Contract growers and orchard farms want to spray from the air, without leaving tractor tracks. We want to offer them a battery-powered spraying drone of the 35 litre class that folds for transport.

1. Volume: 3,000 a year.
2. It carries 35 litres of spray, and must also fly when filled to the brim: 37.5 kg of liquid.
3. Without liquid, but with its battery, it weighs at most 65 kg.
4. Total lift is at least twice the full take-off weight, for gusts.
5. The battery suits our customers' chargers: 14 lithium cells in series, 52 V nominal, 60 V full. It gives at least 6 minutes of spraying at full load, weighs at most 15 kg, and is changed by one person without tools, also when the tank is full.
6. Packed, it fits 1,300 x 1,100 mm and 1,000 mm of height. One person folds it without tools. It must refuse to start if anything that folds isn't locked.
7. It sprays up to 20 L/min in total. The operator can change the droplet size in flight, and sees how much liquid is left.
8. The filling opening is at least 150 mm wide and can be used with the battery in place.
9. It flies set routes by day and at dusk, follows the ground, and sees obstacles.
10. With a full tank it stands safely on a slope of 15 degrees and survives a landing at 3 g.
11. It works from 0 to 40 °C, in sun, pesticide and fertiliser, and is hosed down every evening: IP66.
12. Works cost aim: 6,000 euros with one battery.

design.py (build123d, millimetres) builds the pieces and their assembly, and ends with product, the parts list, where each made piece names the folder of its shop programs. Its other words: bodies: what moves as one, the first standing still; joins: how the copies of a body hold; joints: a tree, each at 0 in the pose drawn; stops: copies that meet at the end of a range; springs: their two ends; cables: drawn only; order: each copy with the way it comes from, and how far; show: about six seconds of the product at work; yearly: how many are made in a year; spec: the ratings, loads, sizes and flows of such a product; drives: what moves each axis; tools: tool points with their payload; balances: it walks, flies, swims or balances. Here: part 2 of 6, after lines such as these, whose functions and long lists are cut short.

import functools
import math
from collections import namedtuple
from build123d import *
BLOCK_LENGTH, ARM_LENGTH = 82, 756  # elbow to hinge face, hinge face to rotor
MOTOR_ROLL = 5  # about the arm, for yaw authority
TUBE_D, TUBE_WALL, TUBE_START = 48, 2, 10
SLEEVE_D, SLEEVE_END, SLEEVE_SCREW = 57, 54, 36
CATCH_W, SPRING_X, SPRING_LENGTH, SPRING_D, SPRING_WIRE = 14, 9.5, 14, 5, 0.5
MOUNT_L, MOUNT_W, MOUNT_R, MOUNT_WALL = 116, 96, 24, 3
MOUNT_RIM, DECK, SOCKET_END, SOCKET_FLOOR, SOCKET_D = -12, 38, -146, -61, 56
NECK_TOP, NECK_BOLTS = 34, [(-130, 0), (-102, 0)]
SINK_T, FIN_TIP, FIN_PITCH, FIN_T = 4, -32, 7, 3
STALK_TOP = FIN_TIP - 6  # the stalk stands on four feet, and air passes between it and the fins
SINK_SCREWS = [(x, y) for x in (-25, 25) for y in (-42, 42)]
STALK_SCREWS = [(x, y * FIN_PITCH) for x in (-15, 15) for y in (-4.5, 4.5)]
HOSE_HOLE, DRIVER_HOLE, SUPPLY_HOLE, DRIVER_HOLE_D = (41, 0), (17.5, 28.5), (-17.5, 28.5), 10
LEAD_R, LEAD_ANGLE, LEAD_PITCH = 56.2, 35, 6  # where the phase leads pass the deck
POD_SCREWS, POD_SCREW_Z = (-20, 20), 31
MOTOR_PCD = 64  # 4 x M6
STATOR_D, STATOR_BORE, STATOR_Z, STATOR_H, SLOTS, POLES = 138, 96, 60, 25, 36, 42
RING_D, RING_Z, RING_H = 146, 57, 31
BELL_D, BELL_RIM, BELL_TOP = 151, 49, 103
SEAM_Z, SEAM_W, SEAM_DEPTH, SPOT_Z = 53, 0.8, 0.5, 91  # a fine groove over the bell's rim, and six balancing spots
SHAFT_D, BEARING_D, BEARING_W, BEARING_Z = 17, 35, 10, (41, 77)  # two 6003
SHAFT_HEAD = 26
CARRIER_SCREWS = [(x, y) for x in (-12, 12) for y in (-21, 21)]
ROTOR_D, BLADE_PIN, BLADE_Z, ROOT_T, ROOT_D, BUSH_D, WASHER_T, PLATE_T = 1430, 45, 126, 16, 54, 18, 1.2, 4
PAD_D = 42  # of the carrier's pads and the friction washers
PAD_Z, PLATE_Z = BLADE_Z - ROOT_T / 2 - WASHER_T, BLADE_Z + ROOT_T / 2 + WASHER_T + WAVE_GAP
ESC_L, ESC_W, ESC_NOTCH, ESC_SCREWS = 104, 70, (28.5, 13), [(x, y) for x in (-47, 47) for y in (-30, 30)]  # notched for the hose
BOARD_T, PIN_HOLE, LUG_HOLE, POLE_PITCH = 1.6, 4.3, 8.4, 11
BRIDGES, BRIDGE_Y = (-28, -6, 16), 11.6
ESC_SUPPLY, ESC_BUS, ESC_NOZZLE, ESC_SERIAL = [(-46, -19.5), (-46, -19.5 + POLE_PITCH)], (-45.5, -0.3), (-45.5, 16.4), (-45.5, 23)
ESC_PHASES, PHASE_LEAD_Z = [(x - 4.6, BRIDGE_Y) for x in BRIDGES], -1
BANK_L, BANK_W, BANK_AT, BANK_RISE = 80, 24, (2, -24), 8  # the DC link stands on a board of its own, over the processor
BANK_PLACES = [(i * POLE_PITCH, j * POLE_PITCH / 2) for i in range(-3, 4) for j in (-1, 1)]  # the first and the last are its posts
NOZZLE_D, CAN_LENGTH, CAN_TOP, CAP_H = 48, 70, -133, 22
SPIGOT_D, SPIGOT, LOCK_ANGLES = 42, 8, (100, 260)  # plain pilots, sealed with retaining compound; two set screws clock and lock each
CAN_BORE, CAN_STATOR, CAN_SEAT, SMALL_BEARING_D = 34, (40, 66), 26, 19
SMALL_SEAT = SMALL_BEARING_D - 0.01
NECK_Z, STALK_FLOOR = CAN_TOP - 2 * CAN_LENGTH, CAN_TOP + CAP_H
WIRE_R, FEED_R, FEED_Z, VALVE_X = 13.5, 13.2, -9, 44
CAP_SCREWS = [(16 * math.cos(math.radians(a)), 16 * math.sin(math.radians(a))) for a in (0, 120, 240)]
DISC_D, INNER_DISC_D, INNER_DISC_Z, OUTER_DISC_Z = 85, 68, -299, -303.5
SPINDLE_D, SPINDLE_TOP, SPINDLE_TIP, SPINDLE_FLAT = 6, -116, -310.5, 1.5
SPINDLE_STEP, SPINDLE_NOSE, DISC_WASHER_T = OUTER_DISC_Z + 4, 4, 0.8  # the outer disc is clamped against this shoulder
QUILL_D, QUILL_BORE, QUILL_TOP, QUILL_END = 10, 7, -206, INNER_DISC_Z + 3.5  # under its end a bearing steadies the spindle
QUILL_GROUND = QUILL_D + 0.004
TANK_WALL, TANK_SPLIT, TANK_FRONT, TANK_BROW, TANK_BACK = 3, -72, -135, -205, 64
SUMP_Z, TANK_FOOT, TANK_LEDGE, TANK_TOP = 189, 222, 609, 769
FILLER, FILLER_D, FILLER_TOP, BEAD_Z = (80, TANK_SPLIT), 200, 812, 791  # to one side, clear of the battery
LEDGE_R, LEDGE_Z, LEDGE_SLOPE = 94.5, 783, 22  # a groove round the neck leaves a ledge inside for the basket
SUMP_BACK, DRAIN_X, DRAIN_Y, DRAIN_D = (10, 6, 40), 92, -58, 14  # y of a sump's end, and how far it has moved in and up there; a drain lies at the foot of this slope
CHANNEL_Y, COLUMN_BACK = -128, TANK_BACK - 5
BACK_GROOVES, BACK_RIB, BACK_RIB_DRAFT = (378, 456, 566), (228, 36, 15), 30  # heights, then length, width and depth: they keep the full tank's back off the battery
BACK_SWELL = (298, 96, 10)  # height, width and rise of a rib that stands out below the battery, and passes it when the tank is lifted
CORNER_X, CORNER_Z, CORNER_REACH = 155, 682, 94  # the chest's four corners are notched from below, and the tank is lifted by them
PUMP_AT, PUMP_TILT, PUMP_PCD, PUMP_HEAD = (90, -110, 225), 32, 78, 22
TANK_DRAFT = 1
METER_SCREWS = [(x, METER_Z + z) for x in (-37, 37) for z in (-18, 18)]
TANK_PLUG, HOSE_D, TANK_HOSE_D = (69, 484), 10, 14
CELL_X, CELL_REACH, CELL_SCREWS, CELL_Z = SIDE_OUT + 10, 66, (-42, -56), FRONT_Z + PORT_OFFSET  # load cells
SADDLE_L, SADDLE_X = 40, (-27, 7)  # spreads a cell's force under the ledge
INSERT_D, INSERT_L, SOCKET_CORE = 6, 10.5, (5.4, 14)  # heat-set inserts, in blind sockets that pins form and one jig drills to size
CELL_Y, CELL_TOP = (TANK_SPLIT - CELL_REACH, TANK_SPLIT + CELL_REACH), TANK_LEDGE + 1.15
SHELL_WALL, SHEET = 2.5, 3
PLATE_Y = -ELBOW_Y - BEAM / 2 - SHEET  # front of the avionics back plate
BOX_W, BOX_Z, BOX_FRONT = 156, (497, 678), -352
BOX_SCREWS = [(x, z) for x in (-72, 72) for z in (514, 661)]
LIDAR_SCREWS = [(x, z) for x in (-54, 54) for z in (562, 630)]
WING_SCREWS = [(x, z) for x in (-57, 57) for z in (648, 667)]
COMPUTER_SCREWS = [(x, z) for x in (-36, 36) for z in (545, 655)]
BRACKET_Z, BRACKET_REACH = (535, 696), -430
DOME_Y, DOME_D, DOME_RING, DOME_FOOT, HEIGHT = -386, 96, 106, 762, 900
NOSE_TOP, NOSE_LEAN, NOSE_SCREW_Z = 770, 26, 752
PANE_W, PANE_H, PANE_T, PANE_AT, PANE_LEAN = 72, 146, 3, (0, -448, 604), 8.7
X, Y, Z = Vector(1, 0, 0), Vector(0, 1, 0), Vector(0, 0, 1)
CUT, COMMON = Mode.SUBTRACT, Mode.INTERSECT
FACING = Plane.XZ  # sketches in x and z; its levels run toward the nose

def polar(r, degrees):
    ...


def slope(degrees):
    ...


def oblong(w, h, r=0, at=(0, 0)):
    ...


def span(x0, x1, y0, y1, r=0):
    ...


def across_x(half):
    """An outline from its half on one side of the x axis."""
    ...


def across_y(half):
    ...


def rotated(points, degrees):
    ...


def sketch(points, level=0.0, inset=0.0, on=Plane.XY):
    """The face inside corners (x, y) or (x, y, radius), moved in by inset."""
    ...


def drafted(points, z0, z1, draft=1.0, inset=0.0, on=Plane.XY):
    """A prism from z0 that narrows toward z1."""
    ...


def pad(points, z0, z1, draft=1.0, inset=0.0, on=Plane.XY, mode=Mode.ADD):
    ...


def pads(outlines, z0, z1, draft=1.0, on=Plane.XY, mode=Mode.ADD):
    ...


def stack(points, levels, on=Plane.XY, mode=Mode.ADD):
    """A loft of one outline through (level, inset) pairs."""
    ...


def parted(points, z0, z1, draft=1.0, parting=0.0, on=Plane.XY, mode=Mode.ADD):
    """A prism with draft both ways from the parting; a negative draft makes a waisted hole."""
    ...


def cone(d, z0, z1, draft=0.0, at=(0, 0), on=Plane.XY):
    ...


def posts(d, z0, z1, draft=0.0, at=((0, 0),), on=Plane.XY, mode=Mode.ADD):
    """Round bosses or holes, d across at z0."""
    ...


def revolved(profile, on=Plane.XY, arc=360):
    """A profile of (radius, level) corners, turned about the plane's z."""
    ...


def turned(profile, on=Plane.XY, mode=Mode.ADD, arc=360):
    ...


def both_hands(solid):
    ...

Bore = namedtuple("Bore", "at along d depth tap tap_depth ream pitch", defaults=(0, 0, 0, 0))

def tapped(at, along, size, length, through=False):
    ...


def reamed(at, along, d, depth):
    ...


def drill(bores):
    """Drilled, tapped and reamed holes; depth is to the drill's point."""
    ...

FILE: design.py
def make_latch_catch():
    """About its pin. The barb lies in line with the pin, so that the lever's pull can't open it; its back is a ramp, so that the lever clicks in."""
    outline = [(-3.95, -3.3, 0.5), (2.1, -3.6), (2.1, -9.2), (-1, -9.2), (-1, -9.9), (2, -13, 1.5), (16.5, -10.5, 2), (16.5, -2.35, 0.5), (14, -2.35, 0.5), (13.5, -7), (5.5, -7), (5.5, -2, 3), (3.5, 3.5, 3.4), (-3.95, 3.5, 3.4)]
    with BuildPart() as catch:
        parted(outline, -CATCH_W / 2, CATCH_W / 2, 0.5)
        for s in (1, -1):
            posts(3.3, s * CATCH_W / 2, 0, 0.5, mode=CUT)
    return catch.part


def make_catch_spring():
    with BuildPart() as spring:
        posts(SPRING_D, 0, SPRING_LENGTH)
        posts(SPRING_D - 2 * SPRING_WIRE, 0, SPRING_LENGTH, mode=CUT)
    return spring.part


def make_arm_tube(hand=1):
    """In the frame of the motor, which is rolled against the knuckle. Both ends are bonded; the tips of three screws stand in its wall and clock it."""
    start = TUBE_START - ARM_LENGTH
    with BuildPart() as tube:
        posts(TUBE_D, start, SOCKET_FLOOR, on=Plane.YZ)
        posts(TUBE_D - 2 * TUBE_WALL, start, SOCKET_FLOOR, on=Plane.YZ, mode=CUT)
        posts(5.3, 0, TUBE_D, at=NECK_BOLTS, mode=CUT)
        posts(5.3, 0, hand * TUBE_D, at=[(SLEEVE_SCREW - ARM_LENGTH, 0)], on=FACING.rotated((hand * MOTOR_ROLL, 0, 0)), mode=CUT)
    return tube.part


# ---------------------------------------------------------------- motor mount and pod
MOUNT = oblong(MOUNT_L, MOUNT_W, MOUNT_R)
MOTOR_SCREWS = [polar(MOTOR_PCD / 2, a) for a in (45, 135, 225, 315)]
LEADS = rotated([(LEAD_R, k * LEAD_PITCH) for k in (-1, 0, 1)], LEAD_ANGLE)
LEAD_SLOT = rotated(oblong(7.8, 2 * LEAD_PITCH + 7.8, 3.8, (LEAD_R, 0)), LEAD_ANGLE)
MOUNT_BORES = [
    *(tapped((*spot, MOUNT_RIM), Z, 4, 10) for spot in SINK_SCREWS),
    *(tapped((*spot, NECK_TOP), -Z, 5, 10, True) for spot in NECK_BOLTS),
    *(tapped((MOUNT_L / 2, y, POD_SCREW_Z), -X, 3, 7, True) for y in POD_SCREWS),
    *(Bore((-MOUNT_L / 2, *spot), X, DRIVER_HOLE_D, 8) for spot in (DRIVER_HOLE, SUPPLY_HOLE)),
]


def mount_core(past=0):
    """The tube's seat, and the way on for leads and hose."""
    return cone(TUBE_D + 1.6 + 2 * past * slope(0.5), SOCKET_END - past, SOCKET_FLOOR, 0.5, on=Plane.YZ) + cone(28, SOCKET_FLOOR - 1, -MOUNT_L / 2 + MOUNT_WALL + 1, 3, (0, 6), Plane.YZ)


def make_motor_mount(drilled=True):
    with BuildPart() as mount:
        stack(MOUNT, [(MOUNT_RIM, 0), (DECK - 2, 0.85), (DECK, 2.5)])
        posts(SOCKET_D, SOCKET_END, 1.5 - MOUNT_L / 2, on=Plane.YZ)
        posts(12.5, 20, NECK_TOP, 2, NECK_BOLTS)
        loft([sketch(span(x, 2 - MOUNT_L / 2, -w, w), z) for x, w, z in ((-98, 2.6, 24), (-66, 1.8, DECK - 3))], ruled=True)
        pad(MOUNT, MOUNT_RIM, DECK - 4, 1, MOUNT_WALL, mode=CUT)
        posts(9, DECK - 3, MOUNT_RIM, 0.8, SINK_SCREWS)
        pads([span(x - 3.8, x + 3.8, y, y * 1.11) for x, y in SINK_SCREWS], DECK - 3, MOUNT_RIM, 0.8)
        pads([span(MOUNT_L / 2 - 6.8, MOUNT_L / 2 - 2, y - 4.5, y + 4.5) for y in POD_SCREWS], DECK - 3, POD_SCREW_Z - 5, 1.5)
        pads([span(x - 1.6, x + 1.6, -46, 46) for x in (-34, 34)], DECK - 3, DECK - 13, 2)
        posts(BEARING_D - 0.1, DECK - 1, BEARING_Z[0])  # pilot for the motor, and seat for its lower bearing
        posts(31, DECK - 4, BEARING_Z[0], 3, mode=CUT)
        posts(7, DECK - 4, DECK, 3, MOTOR_SCREWS, mode=CUT)
        pad(LEAD_SLOT, DECK - 4.1, DECK, 2, mode=CUT)
        add(mount_core(), mode=CUT)
        if drilled:
            drill(MOUNT_BORES)
    return mount.part


SINK_Z, ESC_Z = MOUNT_RIM - SINK_T, MOUNT_RIM + 1
ESC_TOP, THERMAL_PAD_X = ESC_Z + BOARD_T, BRIDGES[1]
BANK_POSTS = [(BANK_AT[0] + x, BANK_AT[1] + y) for x, y in (BANK_PLACES[0], BANK_PLACES[-1])]
SINK_BORES = [*(tapped((*spot, ESC_Z), -Z, 3, 5, True) for spot in ESC_SCREWS), *(tapped((*spot, FIN_TIP), Z, 4, 11) for spot in STALK_SCREWS)]


def make_heat_sink(drilled=True):
    """The mount's lid; it carries the controller board. Its 0.043 m2 shed the 30 W of loaded hover at 35 to 47 K over the air."""
    ends = [(-48, 28), (-48, 28), (-48, 54), (-48, 54), (-42, 42), (-42, 42)]  # from the middle outward, clear of the hose and of the board's screws
    fins = [span(*ends[abs(k)], k * FIN_PITCH - FIN_T / 2, k * FIN_PITCH + FIN_T / 2, 1.2) for k in range(-5, 6)]
    with BuildPart() as sink:
        pad(span(2 - MOUNT_L / 2, MOUNT_L / 2, -MOUNT_W / 2, MOUNT_W / 2, MOUNT_R - 2), MOUNT_RIM, SINK_Z, 2)
        pads(fins, SINK_Z + 0.5, FIN_TIP, 2.5)
        posts(9.6, SINK_Z + 0.5, FIN_TIP, 2.5, STALK_SCREWS)
        posts(7, MOUNT_RIM - 0.5, ESC_Z, 3, ESC_SCREWS)
        posts(9, MOUNT_RIM, MOUNT_RIM - 1.5, 10, ESC_SUPPLY + ESC_PHASES + BANK_POSTS, mode=CUT)  # room under the soldered pins
        pad(oblong(12, 7, 3, ESC_NOZZLE), MOUNT_RIM, MOUNT_RIM - 1.5, 10, mode=CUT)
        posts(4.9, MOUNT_RIM, SINK_Z, 3, SINK_SCREWS, mode=CUT)
        posts(20.4, MOUNT_RIM, SINK_Z, 3, [HOSE_HOLE], mode=CUT)
        if drilled:
            drill(SINK_BORES)
    return sink.part


POD_FLOOR, POD_TOP, POD_SLEEVE, POD_R, POD_FLANK = -32, 47, 14, 85, 30
BUMPER_R, BUMPER_Z, BUMPER_SHIFT = 90, -5, 3  # the bumper lies off the axis, and runs out in the flanks
POD_SEAT = MOUNT_L / 2 - 0.75 + POD_SLEEVE
POD_BORES = [Bore((POD_R, y, POD_SCREW_Z), -X, d, depth) for y in POD_SCREWS for d, depth in ((7.2, POD_R - POD_SEAT + 2.2), (5, 31))]


def pod_openings():
    """For the arm's socket, and for the fins, whose channels are open at both ends."""
    half = SOCKET_D / 2 + (POD_FLOOR - 0.5) * slope(3)
    return [drafted(span(SOCKET_END - 9, -42, -half, half), POD_FLOOR - 1, POD_TOP + 1, -3), drafted(across_x([(-52, 46, 14), (44, 46, 18), (77, 24, 12)]), POD_FLOOR - 1, SINK_Z - 1, 8)]


def make_pod(drilled=True):
    """A drop of bead foam round the mount, which flares into a bumper low down, and is open underneath for the fins."""
    knee, neck = -POD_R * slope(POD_FLANK / 2), 45
    drop = across_x([(SOCKET_END - 3, neck - 2, 14), (knee - (POD_R - neck) / slope(POD_FLANK), neck, 70), (knee, POD_R, POD_R), (POD_R, POD_R, POD_R)])
    flare = [(0, -24), (73, -24), (BUMPER_R - 0.2, -12, 10), (BUMPER_R, BUMPER_Z), (BUMPER_R - 0.2, 0, 12), (82, 11, 36), (76, 34), (0, 34)]
    with BuildPart() as pod:
        stack(drop, [(POD_FLOOR, 11), (-29.5, 7), (-24, 4), (-16, 1.4), (BUMPER_Z, 0), (12, 1.2), (28, 3.6), (38, 5.6), (44, 7.8), (POD_TOP, 10.5)])
        turned(flare, Plane((BUMPER_SHIFT, 0, 0)))
        pad([(SOCKET_END - 5, NECK_TOP - 5), (SOCKET_END + 3, NECK_TOP - 0.3), (-49, NECK_TOP - 0.3, 8), (-30, POD_TOP + 1), (SOCKET_END - 5, POD_TOP + 1)], -POD_R, POD_R, 0, on=FACING, mode=CUT)  # seat of the neck's cover
        pad([(SOCKET_END - 4, BUMPER_Z - 1), (SOCKET_END + 22, POD_FLOOR - 1), (SOCKET_END - 4, POD_FLOOR - 1)], -60, 60, 0, on=FACING, mode=CUT)
        posts(136, POD_TOP, DECK - 0.5, 3, mode=CUT)
        pad(oblong(MOUNT_L, MOUNT_W, MOUNT_R - 3), DECK, SINK_Z - 5, 0.7, -0.8, mode=CUT)
        add(pod_openings(), mode=CUT)
        if drilled:
            drill(POD_BORES)
    return pod.part


NECK_COVER_W, NECK_COVER_TOP = 66, 66
DRIVER_SCREWS = [(-112, 45), (-97, 45)]
NECK_COVER_BORES = [Bore((x, s * NECK_COVER_W / 2, z), Y * -s, 1.7, 11) for s in (1, -1) for x, z in DRIVER_SCREWS]


def make_neck_cover(drilled=True):
    outline = span(SOCKET_END + 1, -87, -NECK_COVER_W / 2, NECK_COVER_W / 2, 6)
    with BuildPart() as cover:
        stack(outline, [(NECK_TOP, 0), (NECK_COVER_TOP - 12, 0.3), (NECK_COVER_TOP - 2, 4)])
        pads([span(SOCKET_END + 6, -92, y - 1, y + 1) for y in (-25, -18, -11, 11, 18, 25)], NECK_COVER_TOP - 3, NECK_COVER_TOP, 3)
        stack(outline, [(NECK_TOP, SHELL_WALL), (NECK_COVER_TOP - 12.5, SHELL_WALL + 0.3), (NECK_COVER_TOP - 4.5, SHELL_WALL + 3.3)], mode=CUT)
        posts(15, NECK_COVER_TOP - 3, NECK_TOP, 1, NECK_BOLTS)
        with BuildPart():  # ribs for the driver's screws
            pads([span(x - 2.4, x + 2.4, s * 25.5, s * 32) for x, _ in DRIVER_SCREWS for s in (1, -1)], NECK_COVER_TOP - 4, DRIVER_SCREWS[0][1] - 4, 0.6)
            stack(outline, [(NECK_TOP, 1), (NECK_COVER_TOP - 12, 1.3), (NECK_COVER_TOP - 2, 5)], mode=COMMON)
        posts(10.6, NECK_COVER_TOP, NECK_TOP + 3, 1, NECK_BOLTS, mode=CUT)
        posts(5.5, NECK_TOP, NECK_TOP + 3, at=NECK_BOLTS, mode=CUT)
        if drilled:
            drill(NECK_COVER_BORES)
    return cover.part


# ---------------------------------------------------------------- motor
TOWER_TOP, STATOR_TOP = BEARING_Z[1] + BEARING_W + 3, STATOR_Z + STATOR_H
BASE_D, BASE_WEB = 132, 4
BASE_DRAIN_D, BASE_DRAINS = 4, [67.5 + 90 * k for k in range(4)]  # each pocket between the ribs lies open under the bell's windows, and drains at its floor
BASE_BORES = [
    *(tapped((*spot, DECK), Z, 6, 13) for spot in MOTOR_SCREWS),
    *(Bore((*polar(STATOR_BORE / 2 + 4, a), DECK + BASE_WEB + BASE_DRAIN_D / 2 + 0.3), -Vector(polar(1, a)), BASE_DRAIN_D, 12) for a in BASE_DRAINS),
]


def make_motor_base(stock=0.0):
    """With stock, the casting: its bore and the stator's seat are still to be turned."""
    seat, bore, web, lip = STATOR_BORE / 2, BEARING_D / 2, DECK + BASE_WEB, TOWER_TOP - 3
    cast = 0.45 * bool(stock)
    with BuildPart() as base:
        turned([(bore - stock, DECK), (BASE_D / 2, DECK), (BASE_D / 2 - 0.2, web), (seat + 4, web), (seat + 2.8, web + 1.2), (seat + 2.3, STATOR_Z + stock), (seat + stock + cast, STATOR_Z + stock), (seat + stock, STATOR_TOP),
                (seat - 3, STATOR_TOP), (seat - 4.2, web + 1.2), (seat - 5.4, web), (bore + 6.2, web), (bore + 5, web + 1.2), (bore + 4, TOWER_TOP), (bore - 2 - stock, TOWER_TOP), (bore - 2 - stock * 0.7, lip - stock), (bore - stock - cast, lip - stock)])
        pads([rotated(span(bore + 3, seat - 2, -2.2, 2.2), a) for a in range(0, 360, 90)], web - 1, STATOR_TOP - 8, 1.2)
        posts(12, web - 1, DECK + 21, 2, MOTOR_SCREWS)
        pad(LEAD_SLOT, DECK, web, 2, mode=CUT)
        if stock:
            posts(4.6, DECK, DECK + 15, 2, MOTOR_SCREWS, mode=CUT)
        else:
            drill(BASE_BORES)
    return base.part


HUB_Z, BELL_WEB = BEARING_Z[1] + BEARING_W, BELL_TOP - 4.5
BELL_BORES = [*(tapped((*spot, BELL_TOP), -Z, 5, 11, True) for spot in CARRIER_SCREWS), *(Bore((*polar(BELL_D / 2, a), SPOT_Z), -Vector(polar(1, a)), 3, 2) for a in range(0, 360, 60))]


def make_motor_bell(stock=0.0):
    """With stock, the casting: the seats of magnet ring and shaft are still to be turned."""
    r, seat, bore, ledge = BELL_D / 2, RING_D / 2 + 0.02, SHAFT_D / 2, RING_Z + RING_H
    cast = 0.4 * bool(stock)
    with BuildPart() as bell:
        turned([(seat - stock, BELL_RIM), (r + 0.4, BELL_RIM), (r, BELL_TOP - 3), (r - 3, BELL_TOP), (bore - stock - cast, BELL_TOP), (bore - stock, HUB_Z - stock), (11, HUB_Z - stock), (11.2, HUB_Z + 4),
                (14, HUB_Z + 4), (14.3, BELL_WEB - 1.2), (15.5, BELL_WEB), (seat - 3.7, BELL_WEB), (seat - 2.5, BELL_WEB - 1.2), (seat - 2, ledge - stock), (seat - stock - cast, ledge - stock)])
        posts(11, BELL_WEB + 1, BELL_TOP - 11, 3, CARRIER_SCREWS)
        pads([rotated([(37, -11, 3), (64, -24, 4), (64, 24, 4), (37, 11, 3)], a) for a in range(30, 360, 60)], BELL_TOP + 0.1, BELL_WEB - 0.1, 3, mode=CUT)
        pads([rotated(span(r - 1.6, r + 3, -2.5, 2.5), a) for a in range(15, 360, 30)], BELL_TOP + 1, BELL_TOP - 9, 3, mode=CUT)
        if stock:
            posts(3.8, BELL_TOP, BELL_TOP - 11, 1.5, CARRIER_SCREWS, mode=CUT)
        else:
            turned(span(r + 0.4 - SEAM_DEPTH, r + 1, SEAM_Z, SEAM_Z + SEAM_W), mode=CUT)
            drill(BELL_BORES)
    return bell.part


SHAFT_END, SHAFT_TAP = BEARING_Z[0] + 0.3, 16


def make_motor_shaft():
    r, press = SHAFT_D / 2, SHAFT_D / 2 + 0.02
    with BuildPart() as shaft:
        turned([(0, SHAFT_END), (r - 0.5, SHAFT_END), (r, SHAFT_END + 0.5), (r, HUB_Z), (press, HUB_Z + 0.5), (press, BELL_TOP), (SHAFT_HEAD / 2, BELL_TOP), (SHAFT_HEAD / 2, BELL_TOP + 3), (0, BELL_TOP + 3)])
        drill([tapped((0, 0, SHAFT_END), Z, 6, SHAFT_TAP)])
    return shaft.part


SPACER_H = BEARING_Z[1] - BEARING_Z[0] - BEARING_W
OUTER_SPACER, INNER_SPACER = (BEARING_D - 0.1, 31), (21.8, 18)


def make_ring(outside, bore, height):
    with BuildPart() as ring:
        posts(outside, 0, height)
        posts(bore, 0, height, mode=CUT)
    return ring.part


def make_outer_spacer():
    return make_ring(*OUTER_SPACER, SPACER_H)


def make_inner_spacer():
    return make_ring(*INNER_SPACER, SPACER_H)


def make_stator():
    with BuildPart() as stator:
        posts(STATOR_BORE + 9, 0, STATOR_H)
        turns = [k * 360 / SLOTS for k in range(SLOTS)]
        pads([rotated(across_x([(51, 2.2), (66, 2.2), (66, 4.8), (STATOR_D / 2 - 0.2, 4.8)]), a) for a in turns], 0, STATOR_H, 0)
        pads([rotated(across_x([(54, 4), (65, 5)]), a) for a in turns], -6, STATOR_H + 6, 0)
        posts(STATOR_BORE + 0.04, 0, STATOR_H, mode=CUT)
    return stator.part


def make_magnet_ring():
    with BuildPart() as ring:
        posts(RING_D, 0, RING_H)
        posts(RING_D - 3, 0, RING_H, mode=CUT)
        pads([rotated(span(STATOR_D / 2 + 0.6, RING_D / 2 - 1, -4.3, 4.3), k * 360 / POLES) for k in range(POLES)], 3, RING_H - 3, 0)
    return ring.part


# ---------------------------------------------------------------- rotor
BLADE_PINS = [(BLADE_PIN, 0), (-BLADE_PIN, 0)]
CLAMP_OUTLINE = across_x([(BLADE_PIN + PAD_D / 2, PAD_D / 2 - 1, 19), (29, PAD_D / 2 - 1, 8), (20, 30, 6), (-20, 30, 6), (-29, PAD_D / 2 - 1, 8), (-BLADE_PIN - PAD_D / 2, PAD_D / 2 - 1, 19)])
CARRIER_BORES = [*(tapped((*spot, PAD_Z), -Z, 8, PAD_Z - BELL_TOP, True) for spot in BLADE_PINS), *(Bore((*spot, PLATE_Z), -Z, 5.5, PLATE_Z - BELL_TOP + 3) for spot in CARRIER_SCREWS)]

def make_blade_carrier(drilled=True):
    with BuildPart() as carrier:
        pad(CLAMP_OUTLINE, BELL_TOP, BELL_TOP + 5, 2)
        posts(PAD_D + 1.2, BELL_TOP, PAD_Z, 2, BLADE_PINS)
        posts(12, BELL_TOP + 1, PLATE_Z, 1.5, CARRIER_SCREWS)
        posts(PAD_D - 6, BELL_TOP, PAD_Z - 4.5, 3, BLADE_PINS, mode=CUT)
        posts(16.5, PAD_Z - 4, BELL_TOP, 3, BLADE_PINS)
        posts(SHAFT_HEAD + 0.1, BELL_TOP, BELL_TOP + 5, -3, mode=CUT)  # pilot on the shaft's head
        if drilled:
            drill(CARRIER_BORES)
        else:
            posts(6.2, PAD_Z, BELL_TOP, 1.5, BLADE_PINS, mode=CUT)
            posts(4.8, PLATE_Z, BELL_TOP, 1, CARRIER_SCREWS, mode=CUT)
    return carrier.part


PLATE_HOLES = [*((8.4, spot) for spot in BLADE_PINS), *((5.5, spot) for spot in CARRIER_SCREWS), (16, (0, 0))]


def make_clamp_plate():
    with BuildPart() as plate:
        pad(CLAMP_OUTLINE, 0, PLATE_T, 0)
        add([cone(d, 0, PLATE_T, at=spot) for d, spot in PLATE_HOLES], mode=CUT)
    return plate.part


# From the blade's pin: chord, leading edge, height of the leading edge, pitch angle, thickness, and how blunt the section is.
# It rises from the root over about the first third of its length, and then droops until the tip lies below the root.
BLADE = [(12, 35, 17.5, 0, 0, 12.8, 1), (28, 39.5, 20.2, 1, 2, 13.2, 0.95), (50, 52, 23, 6.5, 12, 9.7, 0.55), (80, 76, 28, 13, 22, 6.4, 0.15), (120, 90, 32, 17, 24, 6.4, 0), (180, 92, 34, 18, 20, 6.4, 0),
         (260, 86, 33, 16, 16, 6.1, 0), (350, 77, 30, 12, 13, 5.5, 0), (440, 67, 26, 7, 11, 4.8, 0), (530, 57, 21, 1, 9, 4, 0), (600, 49, 17, -3.5, 8, 3.4, 0), (645, 41, 12, -7, 7, 2.9, 0),
         (ROTOR_D / 2 - BLADE_PIN - 0.5, 30, 6, -9.5, 6.5, 2.4, 0)]
ROOT_PARTING = 0.15
# At 2,500 rpm the blade pulls 5.8 kN on its bush, which gives 57 MPa at the bore, and 26 in loaded hover.
# A solid root would void in the mould, so narrow flutes core it; they run along the lines of that pull
GATE_LAND = 0.5 - ROOT_D / 2  # the gate is behind the pin, so that the fibres run along the blade and no weld line crosses the side that the pin pulls on
ROOT_NECK, ROOT_END = (30, 20), (56, 6)  # the eye runs on as a wedge, which sinks into the aerofoil
FLUTE_W, FLUTE_PITCH, FLUTE_END, EYE_WEB = 2, 7.3, 96, 4
STIRRUPS = [(15.2, 16, FLUTE_PITCH), (21.4, 14, 2 * FLUTE_PITCH)]  # radius round the pin, the angle at which the legs close in, and where they run along the shank
SPOKES, SPOKE_W = range(110, 251, 20), 2.2  # they bridge the flutes where the bush bears
FLUTE_FLOOR = [(-ROOT_D, EYE_WEB / 2, 0), (14, EYE_WEB / 2, 0), (32, -1.6, 0), (80, 5.3, 22), (FLUTE_END + 2, 9.5, 24)]  # place, height and pitch angle


def evenly(rows, count):
    """Rows at even steps, on curves that pass through the given ones and don't overshoot them."""
    rates = [[(v - u) / (b[0] - a[0]) for u, v in zip(a, b)] for a, b in zip(rows, rows[1:])]
    slopes = [rates[0], *([2 * p * q / (p + q) if p * q > 0 else 0 for p, q in zip(a, b)] for a, b in zip(rates, rates[1:])), rates[-1]]
    for i in range(count):
        x = rows[0][0] + (rows[-1][0] - rows[0][0]) * i / (count - 1)
        k = max(n for n, row in enumerate(rows[:-1]) if row[0] <= x)
        h = rows[k + 1][0] - rows[k][0]
        t = (x - rows[k][0]) / h
        yield [(1 + 2 * t) * (1 - t) ** 2 * a + t * (1 - t) ** 2 * h * p + t * t * (3 - 2 * t) * b + t * t * (t - 1) * h * q for a, b, p, q in zip(rows[k], rows[k + 1], slopes[k], slopes[k + 1])]


ORDINATES = [(1 - polar(1, a)[0]) / 2 for a in range(0, 181, 20)]  # close together at the edges


def aerofoil(x, chord, lead, rise, pitch, thick, blunt):
    """A cambered section with edges of 1 mm; its thickness is laid off along the mould's pull."""
    c, s = polar(1, pitch)

    def point(t, side):
        foil = 5 * (0.2969 * t ** 0.5 - 0.126 * t - 0.3516 * t ** 2 + 0.2843 * t ** 3 - 0.1036 * t ** 4)
        half = 0.5 + (thick - 1) * ((1 - blunt) * foil + blunt * (t * (1 - t)) ** 0.5)
        return Vector(x, lead - t * chord * c, rise - t * chord * s + 0.14 * chord * (1 - blunt) * t * (1 - t) + side * half / c)

    back, face = (Edge.make_spline([point(t, side) for t in ORDINATES], parameters=[t ** 0.5 for t in ORDINATES]) for side in (1, -1))
    return Face(Wire([back, Edge.make_line(back @ 1, face @ 1), face, Edge.make_line(face @ 0, back @ 0)]))


def flutes(start, floor):
    """Two run round the pin like stirrups, and a fifth leg lies between their four."""
    w, past = FLUTE_W / 2, (floor + (floor - start) / 20, start + (start - floor) / 20)

    def stirrup(r, toe, y, end):
        return across_x([(-r, r * slope(45 + toe / 2), r - 0.2), ((r / polar(1, toe)[0] - y) / slope(toe), y, 30), (end, y)])

    legs = [drafted(stirrup(*row, FLUTE_END - w), start, floor, 0.6, -w - 0.1) - drafted(stirrup(*row, FLUTE_END + 5), *past, 0.6, w - 0.05) for row in STIRRUPS]
    spokes = [drafted(rotated(span(BUSH_D / 2, ROOT_D / 2, -SPOKE_W / 2, SPOKE_W / 2), a), *past, 0.6) for a in SPOKES]
    middle = across_x([(BUSH_D / 2 + 4, 0, 10), (BUSH_D / 2 - 0.8, 9.8, 0.9), (30, w + 0.15, 10), (FLUTE_END, w + 0.15)])  # it widens in the slack of the bore
    return [*(leg - spokes for leg in legs), drafted(middle, start, floor, 0.6)]


def root_coring():
    """In the eye the flutes come from both faces and leave a web. Along the shank they are in the back alone, and rise until they leave it."""
    under = Solid.make_loft([sketch([(y, z + y * slope(pitch)) for y in (-25, 25)] + [(25, -15), (-25, -15)], x, on=Plane.YZ).outer_wire() for x, z, pitch in FLUTE_FLOOR], ruled=True)
    below_web = drafted([(-ROOT_D, -EYE_WEB / 2), (14, -EYE_WEB / 2), (32, -5), (38, -9), (-ROOT_D, -9)], -25, 25, 0, on=FACING)
    return [*(flute - under for flute in flutes(16, -3)), *(flute & below_web for flute in flutes(-10, 0.1))]


@functools.cache
def make_anticlockwise_blade():
    with BuildPart() as blade:
        r, t = ROOT_D / 2, ROOT_T / 2
        parted(across_x([(-r, r + 7, r - 0.5), (*ROOT_NECK, 40), ROOT_END]), -t, t, 1, ROOT_PARTING)
        pad([(GATE_LAND, ROOT_PARTING), (GATE_LAND + 0.12, -t - 1), (PAD_D / 2 - 3, -t - 1), (ROOT_END[0] - 1, 1), (PAD_D / 2 - 2, t + 1), (GATE_LAND + 0.12, t + 1)], -ROOT_D, ROOT_D, 0, on=FACING, mode=COMMON)
        loft([aerofoil(*row) for row in evenly(BLADE, 34)])
        add(root_coring(), mode=CUT)
        posts(BUSH_D + 0.3, ROOT_T / 2, -ROOT_T / 2, 0.5, mode=CUT)
    return blade.part


def make_clockwise_blade():
    other = make_anticlockwise_blade()
    with BuildPart() as blade:
        mirror(other, about=Plane.XZ)
    return blade.part


# ---------------------------------------------------------------- nozzle
VALVE_SCREWS, STALK_BACK = (-72, -104), 60
STALK_BORES = [Bore((STALK_BACK + 3, 0, z), -X, 3.4, 9) for z in VALVE_SCREWS]


def stalk_window():
    return drafted(span(-10, 10, -106, -72, 2), -NOZZLE_D / 2 - 2, -15, 2, on=Plane.YZ)


def make_stalk(drilled=True):
    r = NOZZLE_D / 2
    housing = span(r + 2.5, STALK_BACK, -17, 17, 2.5)
    with BuildPart() as stalk:
        pad(across_x([(-22, 38, 6), (22, 38, 6), (30, 19, 4), (STALK_BACK + 1, 19, 4)]), STALK_TOP, STALK_TOP - 4, 2)
        posts(9.6, STALK_TOP, FIN_TIP, 2, STALK_SCREWS)
        posts(NOZZLE_D + 2.2, STALK_TOP, STALK_FLOOR, 0.75)
        pad(span(12, 40, -15, 15), STALK_TOP - 1, STALK_FLOOR + 0.5, 0.75, -0.1)
        pad(housing, STALK_TOP - 1, CAN_TOP, 0.5, -0.8)
        pads([span(STALK_BACK - 1, STALK_BACK + 4, y - 1.4, y + 1.4) for y in (-7, 7)], STALK_TOP - 1, CAN_TOP + 8, 0.5)
        posts(NOZZLE_D + 2.2 - 2 * SHELL_WALL, STALK_TOP, STALK_FLOOR + 3, 0.75, mode=CUT)
        pad(span(12, 32, -12.4, 12.4), STALK_TOP, STALK_FLOOR + 3, 0.75, mode=CUT)
        pad(housing, STALK_TOP, CAN_TOP + 3, 0.5, SHELL_WALL - 0.8, mode=CUT)
        add(stalk_window(), mode=CUT)
        posts(4.7, FIN_TIP, STALK_TOP - 4, 0.5, STALK_SCREWS, mode=CUT)
        posts(4.5, STALK_FLOOR, STALK_FLOOR + 3, at=[*CAP_SCREWS, (-WIRE_R, 0)], mode=CUT)
        posts(13, CAN_TOP, CAN_TOP + 3, at=[(VALVE_X, 0)], mode=CUT)
        if drilled:
            drill(STALK_BORES)
    return stalk.part


SPIGOT_R, RELIEF = SPIGOT_D / 2, 2
LOCK_WAYS = [Vector(polar(1, a)) for a in LOCK_ANGLES]
MOUTH_BORES = [tapped(tuple(way * NOZZLE_D / 2 + Z * SPIGOT / 2), -way, 3, NOZZLE_D / 2 - SPIGOT_R, True) for way in LOCK_WAYS]


def spigot_bores(z):
    return [Bore(tuple(way * SPIGOT_R + Z * (z + SPIGOT / 2)), -way, 3.1, 2) for way in LOCK_WAYS]


CAP_BORES = [*(tapped((*spot, CAP_H), -Z, 4, 7) for spot in CAP_SCREWS), Bore((-WIRE_R, 0, CAP_H), -Z, 4, CAP_H - SPIGOT + 1), *MOUTH_BORES]
CAP_SEAT = 16


def female_end():
    """The bore's outline at a mouth, from z = 0 upward."""
    return [(SPIGOT_R + 0.4, 0), (SPIGOT_R, 0.4), (SPIGOT_R, SPIGOT + RELIEF)]


def male_end(z):
    """The outline of a spigot that stands on level z."""
    r = SPIGOT_R - 0.015
    return [(r, z), (r, z + SPIGOT - 0.7), (r - 0.7, z + SPIGOT)]


def make_nozzle_cap():
    seat = SMALL_SEAT / 2
    with BuildPart() as cap:
        turned([(NOZZLE_D / 2, 0), *female_end(), (seat, SPIGOT + RELIEF), (seat, CAP_SEAT), (7, CAP_SEAT), (7, CAP_H), (NOZZLE_D / 2, CAP_H)])
        drill(CAP_BORES)
    return cap.part


CAN_FLOOR = CAN_SEAT + 6
CAN_BORES = [Bore((-WIRE_R, 0, CAN_SEAT - 4), Z, 3.5, 13), *MOUTH_BORES, *spigot_bores(CAN_LENGTH)]


def make_motor_can():
    seat, bore = SMALL_SEAT / 2, CAN_BORE / 2
    with BuildPart() as can:
        turned([(NOZZLE_D / 2, 0), *female_end(), (SPIGOT_R - 0.5, SPIGOT + RELIEF), (SPIGOT_R - 0.5, CAN_SEAT - 4), (8, CAN_SEAT - 4), (8, CAN_SEAT), (seat, CAN_SEAT), (seat, CAN_FLOOR), (bore - 1, CAN_FLOOR),
                (bore - 1, CAN_STATOR[0]), (bore, CAN_STATOR[0]), (bore, CAN_LENGTH + SPIGOT), *male_end(CAN_LENGTH)[::-1], (NOZZLE_D / 2, CAN_LENGTH)])
        drill(CAN_BORES)
    return can.part


NECK_H, WAIST, WAIST_SHIFT = 19, 19, 4  # the waist lies off the axis, which leaves 7 of wall for the feed's thread
WAIST_OUT, FEED_FACE = NOZZLE_D / 2 + WAIST_SHIFT + 0.5, WAIST + WAIST_SHIFT
WAIST_PROFILE = [(WAIST_OUT, -2), (WAIST, -4), (WAIST, -14), (WAIST_OUT, -17.5)]
FEED_THREAD, FEED_PITCH, FEED_LENGTH = 8, 1, 7  # DIN 158 taper in a parallel hole: it seals on its flanks, and is turned until the hose socket points up
NECK_BORES = [Bore((FEED_R, 0, -NECK_H), Z, 5, NECK_H + FEED_Z + 3), Bore((FEED_FACE, 0, FEED_Z), -X, FEED_THREAD - FEED_PITCH, 12, FEED_THREAD, FEED_LENGTH + 1, pitch=FEED_PITCH), *spigot_bores(0)]


def make_nozzle_neck():
    seat = SMALL_SEAT / 2
    with BuildPart() as neck:
        turned([*male_end(0)[::-1], (NOZZLE_D / 2, 0), (NOZZLE_D / 2, -NECK_H), (seat, -NECK_H), (seat, 5), (8, 5), (8, SPIGOT)])
        turned(WAIST_PROFILE, Plane((WAIST_SHIFT, 0, 0)), CUT)
        drill(NECK_BORES)
    return neck.part


def make_spindle():
    """The upper motor's shaft; a flat drives the outer disc."""
    r, nose = SPINDLE_D / 2, SPINDLE_NOSE / 2
    with BuildPart() as spindle:
        turned([(0, SPINDLE_TIP), (nose - 0.4, SPINDLE_TIP), (nose, SPINDLE_TIP + 0.4), (nose, SPINDLE_STEP), (r, SPINDLE_STEP), (r, SPINDLE_TOP), (0, SPINDLE_TOP)])
        pad(span(SPINDLE_FLAT, r + 1, -r, r), SPINDLE_TIP, SPINDLE_STEP, 0, mode=CUT)
    return spindle.part


def make_quill():
    """The lower motor's hollow shaft, ground to k5 for its bearings; the inner disc is bonded on."""
    return make_ring(QUILL_GROUND, QUILL_BORE, QUILL_TOP - QUILL_END)


INNER_DISC_BORES = [reamed((0, 0, NECK_Z - INNER_DISC_Z), -Z, QUILL_D + 0.03, NECK_Z - INNER_DISC_Z + 2)]


def make_inner_disc(drilled=True):
    with BuildPart() as disc:
        posts(INNER_DISC_D, 0, 2, 3)
        posts(14, 1, NECK_Z - INNER_DISC_Z, 0.8)
        pads([rotated(span(20, INNER_DISC_D / 2 - 0.5, -0.7, 0.7), a) for a in range(0, 360, 15)], 1.5, 5, 2)
        if drilled:
            drill(INNER_DISC_BORES)
        else:
            posts(QUILL_D - 0.5, NECK_Z - INNER_DISC_Z, 0, 0.8, mode=CUT)
    return disc.part


def make_outer_disc():
    r = DISC_D / 2
    with BuildPart() as disc:
        turned([(0, 0), (r - 2.2, 0), (r - 2, -2), (r - 0.2, -2), (r, 3), (7.2, 3), (7, 4), (0, 4)])
        pads([rotated(span(r - 6.5, r - 3.5, -1.1, 1.1), k * 7.5) for k in range(48)], 2.5, 9.5, 1.5)
        posts(SPINDLE_NOSE + 0.06, 0, 4, mode=CUT)
        pad(span(SPINDLE_FLAT + 0.03, 4, -3, 3), 0, 4, 0)
    return disc.part


# ---------------------------------------------------------------- tank and pumps
PUMP_AXIS = Vector(0, -polar(1, PUMP_TILT)[0], -polar(1, PUMP_TILT)[1])
PUMP_SCREWS = [polar(PUMP_PCD / 2, a) for a in (60, 180, 300)]


def sump(side):
    return Plane((side * PUMP_AT[0], *PUMP_AT[1:]), X, PUMP_AXIS)


def pump_plane(side):
    """x is the outlet, which points up and inward."""
    face = sump(side)
    return Plane(face.origin, face.y_dir - face.x_dir * side, PUMP_AXIS)


CELL_SEAT = Plane((0, 0, CELL_TOP - CELL_Z - SHEET)).rotated((TANK_DRAFT, 0, 0))
CELL_SEATS = [Plane(Pos(s * CELL_X, y, CELL_Z) * Rot(0, 0, turn) * CELL_SEAT.location * Rot(0, 0, turn + 90 - 90 * s)) for s in (1, -1) for y, turn in zip(CELL_Y, (180, 0))]
TANK_INSERTS = [
    *((pump_plane(s).from_local_coords(spot), -PUMP_AXIS) for s in (1, -1) for spot in PUMP_SCREWS),
    *((Vector(x, CHANNEL_Y, z), Y) for x, z in METER_SCREWS),
    *((Vector(s * TANK_PLUG[0], TANK_FRONT, TANK_PLUG[1]), Y) for s in (1, -1)),
    *((seat.origin + seat.z_dir * SHEET, seat.z_dir) for seat in CELL_SEATS),
]
SUMP_SLOPE = SUMP_BACK[2] / (SUMP_BACK[0] - TANK_SPLIT)
DRAINS = [Plane((s * DRAIN_X, DRAIN_Y, SUMP_Z + (DRAIN_Y - TANK_SPLIT) * SUMP_SLOPE), X, (0, SUMP_SLOPE, -1)) for s in (1, -1)]
TANK_BORES = [*(Bore(tuple(sump(s).origin), -PUMP_AXIS, 25, 14) for s in (1, -1)), *(Bore(tuple(drain.origin), -drain.z_dir, DRAIN_D, 10) for drain in DRAINS),
              *(Bore(tuple(at), along, INSERT_D, INSERT_L + 3) for at, along in TANK_INSERTS)]


BEAD_R, BEAD_SHIFT = 85, 20.2
LUG_ANGLES, LUG_HALF, CAP_TURN = (70, 250), 11.5, 165  # shut, the cap's lugs stand 20 degrees past the beads' crests, against stops
DIMPLES, LEVEL_MARK_Z = [(x, z) for x in (-64, 64) for z in (316, 456)], 325


def tank_lobe(outlines, front, back, edge, wall):
    """One swelling of the tank: outlines in x and z at its front, at the parting and at its back, rounded at both ends."""
    with BuildPart(mode=Mode.PRIVATE) as lobe:
        loft([sketch(points, -y, wall + abs(y - TANK_SPLIT) * slope(TANK_DRAFT), FACING) for points, y in zip(outlines, (front + wall, TANK_SPLIT, back - wall))], ruled=True)
        ends = lobe.faces().filter_by(Axis.Y).sort_by(Axis.Y)
        fillet(ends[0].edges() + ends[-1].edges(), edge - wall)
    return lobe.part


def sump_pocket(side, wall):
    """From the pump's seat back through the parting, and up into the tank's floor."""
    outline = [(8, 240, 5), (59, SUMP_Z, 20), (133, SUMP_Z, 14), (127, 238, 30), (116, 260, 8), (8, 260, 5)]
    sections = [sketch([(side * (x - dx), z + dz, r) for x, z, r in outline], -y, inset, FACING) for y, dx, dz, inset in ((-133, 0, 0, wall + 1), (TANK_SPLIT, 0, 0, wall), (*SUMP_BACK, 1.1 * wall))]
    return Solid.make_loft([section.outer_wire() for section in sections], ruled=True)


def tank_chest(wall):
    """The upper part, which lies on the load cells between its notches."""
    outline = lambda low, top: across_y([(139, low, 34), (139, TANK_LEDGE, 8), (203, TANK_LEDGE, 24), (203, top - 26, 30), (176, top, 40)])
    belly = 0.24 * wall
    with BuildPart(mode=Mode.PRIVATE) as chest:
        add(tank_lobe([outline(556 - 2 * belly, TANK_TOP - 20), outline(460 + 0.7 * belly, TANK_TOP), outline(506 - 1.5 * belly, TANK_TOP)], TANK_BROW, TANK_BACK, 20, wall))
        for end in (1, -1):
            floor = -TANK_SPLIT - end * (CORNER_REACH - wall)
            notch = drafted(span(CORNER_X, 260, 560, CORNER_Z, 12), floor, floor - end * 60, -3, -wall, FACING)
            notch = notch.fillet(7 + wall, notch.faces().sort_by(Axis.Y)[0 if end > 0 else -1].edges())
            add(both_hands(notch), mode=CUT)
            fillet(chest.edges(Select.NEW), 5.5 - 0.8 * wall)
    return chest.part


@functools.cache
def tank_body(wall=0.0, above=0.0):
    """The tank's skin, or with wall the room inside it. The floor falls toward a sump behind each pump."""
    column = across_y([(137.5, TANK_FOOT, 26), (141.5, 300, 60), (141.5, 700, 26)])
    filler = Plane((*FILLER, 0))
    with BuildPart(mode=Mode.PRIVATE) as body:
        add(tank_lobe([column] * 3, TANK_FRONT, COLUMN_BACK, 22, wall))
        add([sump_pocket(s, wall) for s in (1, -1)])
        split(bisect_by=sump(1).offset(-wall), keep=Keep.BOTTOM)
        fillet(body.faces().filter_by(GeomType.PLANE).sort_by(Axis((0, 0, 0), PUMP_AXIS))[-1].edges(), 5.5 - 0.8 * wall)  # the melt gathers in corners
        pad(span(-52, 52, 200, 540, 8), -TANK_FRONT + 1 - wall, -CHANNEL_Y - wall, 40, -wall * slope(25), FACING, CUT)  # channel for meter and hoses
        add([drafted(oblong(10, 29, 4.5, spot), 0.5 - TANK_FRONT, -TANK_FRONT - 2.5 - wall, 35, -wall / polar(1, 35)[0], FACING) for spot in DIMPLES], mode=CUT)
        pad(span(-5, 5, 344, 385, 3), -CHANNEL_Y - 1 - wall, -CHANNEL_Y + 2.5 - wall, 35, wall * slope(27), FACING)  # rib between the hoses
        if not wall:
            pads([span(s * 138, s * 142.2, LEVEL_MARK_Z - 2.6, LEVEL_MARK_Z + 2.6, 1.5) for s in (1, -1)], -TANK_SPLIT, -20, TANK_DRAFT, FACING)
        add([drafted(span(s * 77, s * 119, 329, 477, 15), -TANK_FRONT - 1 - wall, -TANK_FRONT + 6 - wall, 52, wall * slope(19), FACING) for s in (1, -1)])
        add(tank_chest(wall))
        length, width, depth = BACK_RIB
        flank = wall / polar(1, BACK_RIB_DRAFT)[0]
        for z in BACK_GROOVES:
            groove = drafted(oblong(length, width, 16, (0, z)), -TANK_BACK - 1, depth + wall - COLUMN_BACK, BACK_RIB_DRAFT, -flank - 3, FACING)
            add(groove.fillet(3 + wall, groove.faces().sort_by(Axis.Y)[0].edges()), mode=CUT)
            fillet(body.edges(Select.NEW), 6 - wall)
        swell = drafted(oblong(length, BACK_SWELL[1], 22, (0, BACK_SWELL[0])), 1 + wall - COLUMN_BACK, wall - BACK_SWELL[2] - COLUMN_BACK, BACK_RIB_DRAFT, flank - wall * slope(BACK_RIB_DRAFT), FACING)
        add(swell.fillet(6 - wall, swell.faces().sort_by(Axis.Y)[-1].edges()))
        posts(FILLER_D - 2 * wall, 730, FILLER_TOP + above, on=filler)
        posts(2 * (122.7 - wall / polar(1, 38)[0]), 744, 795, 38, [(-6, 7)], filler)  # flare at its foot
        bead = [(40, BEAD_Z - 10), (BEAD_R - 23, BEAD_Z - 10), (BEAD_R, BEAD_Z + 1.5, 3.4), (BEAD_R, BEAD_Z + 9, 4), (BEAD_R - 7, BEAD_Z + 19), (40, BEAD_Z + 19)]
        for s in (1, -1):  # bayonet beads, off the axis so that they draw the cap down as it turns
            revolve(sketch(bead, 0, wall, Plane(filler.origin + Y * s * BEAD_SHIFT, X, -Y)), Axis(filler.origin + Y * s * BEAD_SHIFT, Z))
        if not wall:
            pads([rotated(span(98, 104.4, -LUG_HALF - 3.6, -LUG_HALF, 1), a) for a in LUG_ANGLES], BEAD_Z - 8, BEAD_Z + 6, 0, filler)  # stops
        groove = [(LEDGE_R + 21, LEDGE_Z - 12.5), (LEDGE_R, LEDGE_Z - 3, 1.5), (LEDGE_R, LEDGE_Z, 1.5), (LEDGE_R + 21, LEDGE_Z + 21 * slope(LEDGE_SLOPE))]
        revolve(sketch(groove, 0, -wall, Plane(filler.origin, X, -Y)), Axis(filler.origin, Z), mode=CUT)
    return body.part


def socket_shape(grown=0.0):
    """A pin of the mould, from its foot to its domed end. The wall that grows over it is flared at its foot."""
    r, deep = SOCKET_CORE[0] / 2 + grown, SOCKET_CORE[1] + grown
    foot = [(0, grown / 2), (r + grown * 0.7, grown / 2), (r, grown * 1.4)] if grown else [(0, -1), (r, -1)]
    return [*foot, (r, deep, r - 0.2), (0, deep)]


def tank_sockets(grown=0.0):
    return [revolved(socket_shape(grown), Plane(at, z_dir=along)) for at, along in TANK_INSERTS]


def tank_room(above):
    return tank_body(TANK_WALL, above) - tank_sockets(TANK_WALL)


def make_tank():
    with BuildPart() as tank:
        add(tank_body())
        add([tank_room(1), *tank_sockets()], mode=CUT)
        drill(TANK_BORES)
    return tank.part


SADDLE, SADDLE_HOLES = span(*SADDLE_X, -SADDLE_L / 2, SADDLE_L / 2, 5), [(4.5, (0, 0))]


def make_tank_saddle():
    with BuildPart() as saddle:
        pad(SADDLE, 0, SHEET, 0)
        add([cone(d, 0, SHEET, at=spot) for d, spot in SADDLE_HOLES], mode=CUT)
    return saddle.part


SEAL_T, SEAL_SQUEEZE, CAP_SPIGOT = 4, 1.5, 191  # as the lugs pass the crests; behind them the seal lifts the cap 0.35, and holds them on their stops
CAP_TOP, CAP_FOOT, CAP_BORE = SEAL_T - SEAL_SQUEEZE, BEAD_Z - FILLER_TOP - 4, 212
CAP_STEP, CAP_RIBS = -7, 20  # a step round the skirt, and ribs in pairs
VENT_BORES = [Bore((0, 0, CAP_TOP + 8), -Z, 10, 8)]  # lets air in as the pumps draw


def cap_windows():
    """Their sides, where the mould's halves shut on each other, lean by 3 degrees."""
    prism = lambda outline, a, draft: drafted(rotated(outline, a), CAP_TOP + 4, CAP_FOOT + 4, draft)
    return [prism(span(99.6, CAP_BORE, -13.7, 13.7), a, 3) & prism(span(90, CAP_BORE / 2 + 0.9, -20, 20), a, 0.5) for a in LUG_ANGLES]


def make_tank_cap(drilled=True):
    """From the filler's rim. Two lugs turn under the beads; the windows over them let the mould's steel through."""
    top, foot, r, spigot = CAP_TOP, CAP_FOOT, CAP_BORE / 2, CAP_SPIGOT / 2
    with BuildPart() as cap:
        turned([(0, top + 8), (70, top + 7), (86, top + 3), (r + 3, top + 3, 6), (r + 3.2, CAP_STEP + 0.8), (r + 4, CAP_STEP), (r + 4.2, foot + 3), (r + 7, foot + 3, 1), (r + 7.1, foot), (r + 0.5, foot), (r, top, 3), (85.5, top), (69.5, top + 4), (0, top + 5)])
        ribs = [drafted(rotated(span(r + 1.5, r + 7, y - 1.5, y + 1.5), a), foot, top - 2, 1) for a in range(0, 360, 45) for y in (-CAP_RIBS / 2, CAP_RIBS / 2)]
        grips = [drafted(rotated(span(80, 99, y - 1.3, y + 1.3), a), top + 2, top + 14, 1.5) for a in (268, 315, 88, 135) for y in (-6, 0, 6)]
        add(ribs + grips)
        turned([(r + 3.2, top - 1.6), (r + 9, top - 9), (r + 9, top - 1.6)], mode=CUT)  # the ribs run out into the rim
        turned([(spigot - 2.3, top + 0.5), (spigot - 2.1, -5), (spigot - 0.1, -5), (spigot, top + 0.5)])  # runs in the filler; the seal is stretched round it
        add(cap_windows(), mode=CUT)
        pads([rotated(span(101.4, r + 2, -LUG_HALF, LUG_HALF), a) for a in LUG_ANGLES], foot + 7, foot, 2)
        turned([(100, foot + 2.9), (r, foot + 5.9), (r, foot + 8), (100, foot + 8)], mode=CUT)
        if drilled:
            drill(VENT_BORES)
    return cap.part


PUMP_BORE, INLET_END, OUTLET_Z, OUTLET_END = 52, -9, 11, 52


def pump_outlet(past=0):
    return cone(9.5 + 2 * past * slope(0.5), OUTLET_END + past, PUMP_BORE / 2 - 2, 0.5, (0, OUTLET_Z), Plane.YZ)


def make_pump_head():
    r = PUMP_BORE / 2 + 3
    with BuildPart() as head:
        turned([(0, INLET_END), (9.8, INLET_END), (10, 2), (r - 0.3, 2), (r, OUTLET_Z), (r - 0.3, PUMP_HEAD), (0, PUMP_HEAD)])
        for a in (60, 180, 300):
            parted(rotated(across_x([(r - 2, 1.6), (PUMP_PCD / 2 - 4, 1.6), (PUMP_PCD / 2 - 4, 4.8, 1), (PUMP_PCD / 2 + 5, 4.8, 4.5)]), a), 0, PUMP_HEAD, 1, OUTLET_Z)
        posts(14, r - 4, OUTLET_END, at=[(0, OUTLET_Z)], on=Plane.YZ)
        posts(PUMP_BORE + 0.2, PUMP_HEAD, 5, 0.5, mode=CUT)
        posts(PUMP_BORE + 1.25, PUMP_HEAD, PUMP_HEAD - 1.9, 18, mode=CUT)  # lead-in for the O-ring
        posts(15.4, 6, INLET_END, 0.5, mode=CUT)
        posts(4.8, PUMP_HEAD, 0, 0.5, PUMP_SCREWS, mode=CUT)
        add(pump_outlet(), mode=CUT)
    return head.part


IMPELLER_Z, IMPELLER_NOSE, PUMP_SHAFT_END, PUMP_FLAT = 14.5, 8, 9.5, 2.5


def make_impeller():
    vane = [(8.3, -0.9), (16, 0.6), (21.8, 6.5), (21, 8), (15, 2.2), (8, 0.8)]  # swept back; it runs the way that tightens its screw
    with BuildPart() as impeller:
        posts(47, IMPELLER_Z, IMPELLER_Z - 2, 2)
        posts(10.5, IMPELLER_Z - 1, IMPELLER_NOSE, 2)
        pads([rotated(vane, a) for a in range(0, 360, 60)], IMPELLER_Z - 1.5, 5.6, 1)
        posts(6.1, IMPELLER_Z, PUMP_SHAFT_END, mode=CUT)
        pad(span(PUMP_FLAT + 0.05, 3.5, -2.4, 2.4), IMPELLER_Z, PUMP_SHAFT_END, 0)
        posts(3.3, PUMP_SHAFT_END, IMPELLER_NOSE, mode=CUT)
    return impeller.part


# ---------------------------------------------------------------- nose
# Corners of the hood's facets on the right-hand side: brow, its crease, cheek, and crown and tail
HOOD = [(0, -465, 692), (42, -463, 691), (69, -454, 686), (0, -463, 703), (42, -460, 704), (66, -450, 705), (88, -425, 663), (76, -419, 538), (45, -442, 538), (101, -371, 653),
        (30, -432, 724), (65, -356, 743), (101, -340, 688), (80, -304, 724), (104, -268, 684), (53, -322, 748), (46, -351, 766)]
HOOD_EDGE = [(-480, BRACKET_Z[0] + SHEET), (-415, BRACKET_Z[0] + SHEET), (-377, 590), (-363, 657), (-338, 689), (-240, 682), (-240, 500), (-480, 500)]
HOOD_PULL = Vector(0, -polar(1, NOSE_LEAN)[1], polar(1, NOSE_LEAN)[0])
NOSE_FRAME = Plane((0, DOME_Y, NOSE_TOP), X, HOOD_PULL)  # the hood's own frame: z is the mould's pull
PANE = Plane(PANE_AT, X, (0, -polar(1, PANE_LEAN)[0], -polar(1, PANE_LEAN)[1]))
UP_PANE, AHEAD = Plane(PANE.origin, X, PANE.y_dir), Plane(PANE.origin, X, -NOSE_FRAME.y_dir)  # sections of the face, and its outlines as the front slide sees them
WINDOW, WINDOW_DRAFT = oblong(PANE_W - 10, PANE_H - 24, 4, (0, 4)), NOSE_LEAN - PANE_LEAN + 3
FACE_SUNK, FACE_WALL = 3, 2.2  # the face lies sunk under the brow, and turns back to a step on each cheek
FACE_TURN, FACE_SWEEP = (57, 69.5), 52  # where it turns back, 150 under and 200 over the pane's middle, and by what angle
CHEEK_STEP = [(-418, 520), (-431, 601), (-421, 622), (-424, 662), (-453, 686)]  # in y and z
VENT = [(69, -3), (74, 8), (75.5, 44), (70, 54)]
FRAME_OUTLINE = across_y([(42, -80), (42, 79, 3)])
NOSE_LAND, NOSE_SEAT = 67, 60


def hood_face(inset):
    """The sunk face, run on past the hood's edges."""
    turn = lambda x: (x, FACE_SUNK + (x - 44) * slope(18))
    sections = [across_y([(44, FACE_SUNK), (*turn(x), 14), (x + 70, turn(x)[1] + 70 * slope(FACE_SWEEP)), (x + 70, 300)]) for x in FACE_TURN]
    return Solid.make_loft([sketch(section, up, inset, UP_PANE).outer_wire() for section, up in zip(sections, (-150, 200))], ruled=True)


def hood_facets(inset):
    """The hood's faceted body, run on past its open back."""
    with BuildPart(mode=Mode.PRIVATE) as hull:
        ConvexPolyhedron(list({(s * x, y, z) for x, y, z in HOOD for s in (1, -1)}))
    with BuildPart(mode=Mode.PRIVATE) as body:
        pad(span(-130, 130, -490, -250), 520, 780, 0)
        for facet in hull.faces():
            if facet.normal_at().dot(HOOD_PULL) > 0.01:
                split(bisect_by=Plane(facet.center(), z_dir=facet.normal_at()).offset(-inset), keep=Keep.BOTTOM)
    return body.part


def hood_collar(wall, mode):
    """Round the dome's foot; at the back it sweeps down into the tail."""
    rings = ((65.5, 77, 19, 704 - wall), (56.5, 56.6, 0, NOSE_TOP))
    loft([Face(Wire(Edge.make_ellipse(long - wall, wide - wall, Plane((0, DOME_Y + y, z), Y, Z)))) for wide, long, y, z in rings], mode=mode)


def nose_bores():
    local = NOSE_FRAME.to_local_coords
    return [Bore(tuple(local(Vector(s * 64, DOME_Y, NOSE_SCREW_Z))), X * -s, 4.5, 12) for s in (1, -1)]


def face_core():
    """What the front slide sinks into the hood."""
    return drafted([*CHEEK_STEP, (-468, 691), (-620, 691), (-620, 400), (-418, 400)], -110, 110, 0, on=Plane.YZ) - hood_face(0)


def frame_core():
    levels = (40, 83, -FACE_SUNK - FACE_WALL - 0.5), (37, 68, -SHELL_WALL)
    return Solid.make_loft([sketch(span(-x, x, -95, top), level, on=PANE).outer_wire() for x, top, level in levels], ruled=True)


def window_core():
    return drafted(oblong(PANE_W + 0.4, PANE_H + 20, 2, (0, -9.8)), 0, 3, -WINDOW_DRAFT, on=PANE) + drafted(WINDOW, 1, -7, WINDOW_DRAFT, on=PANE)


def vent_cores():
    core = drafted([(x, y, 1) for x, y in VENT], 10, -45, 1.5, -0.8, AHEAD) - hood_face(FACE_WALL + 1.5)
    return both_hands(core)

def make_nose(drilled=True):
    behind_step = [(y + SHELL_WALL, z) for y, z in CHEEK_STEP[:4]] + [(-448, 720), (-500, 720), (-500, 520)]
    with BuildPart() as nose:
        add(hood_facets(3))
        offset(amount=3)
        add(face_core(), mode=CUT)
        hood_collar(0, Mode.ADD)
        stack(FRAME_OUTLINE, [(-FACE_SUNK - 1, -1.5), (1.2, 1)], PANE)  # frame round the window
        pad(oblong(2 * NOSE_SEAT + 0.2, 11, 1), -12, 5.5, 0.5, on=Plane((0, DOME_Y, NOSE_SCREW_Z), X, HOOD_PULL))  # seats for the screws
        brow_core = drafted(oblong(84, 40, 4, (0, -79.2)), -46, 0, 1, on=NOSE_FRAME)
        add(hood_facets(SHELL_WALL) - (drafted(behind_step, -110, 110, 0, on=Plane.YZ) - hood_face(FACE_WALL) - brow_core), mode=CUT)
        hood_collar(SHELL_WALL, CUT)
        add(frame_core(), mode=CUT)
        pad(HOOD_EDGE, -140, 140, 0, on=Plane.YZ, mode=CUT)
        add([window_core(), *vent_cores()], mode=CUT)
        add(nose.part.moved(NOSE_FRAME.location.inverse()), mode=Mode.REPLACE)
        split(bisect_by=FACING.offset(-NOSE_LAND), keep=Keep.TOP)  # a land for the gate
        if drilled:
            drill(nose_bores())
    return nose.part


def make_window():
    with BuildPart() as pane:
        pad(oblong(PANE_W, PANE_H, 2), 0, PANE_T, 0)
    return pane.part


def make_radome():
    r, ring, top, w = DOME_D / 2, DOME_RING / 2, HEIGHT - DOME_FOOT, SHELL_WALL
    with BuildPart() as dome:
        turned([(ring - w, 0), (ring, 0), (ring - 0.4, 26, 4), (r + 0.6, 35, 4), (r - 0.4, top, r - 1), (0, top), (0, top - w), (r - 0.4 - w, top - w, r - 1 - w), (r + 0.6 - w, 34.3, 6), (ring - 0.4 - w, 25.3, 2)])
    return dome.part


BOX = span(-BOX_W / 2, BOX_W / 2, *BOX_Z, 10)
BOX_BORES = [*(tapped((x, PLATE_Y, z), -Y, 4, 9) for x, z in BOX_SCREWS), *(tapped((x, BOX_FRONT, z), Y, 4, 8, True) for x, z in LIDAR_SCREWS + WING_SCREWS), *(tapped((x, BOX_FRONT + 10, z), -Y, 3, 6) for x, z in COMPUTER_SCREWS)]
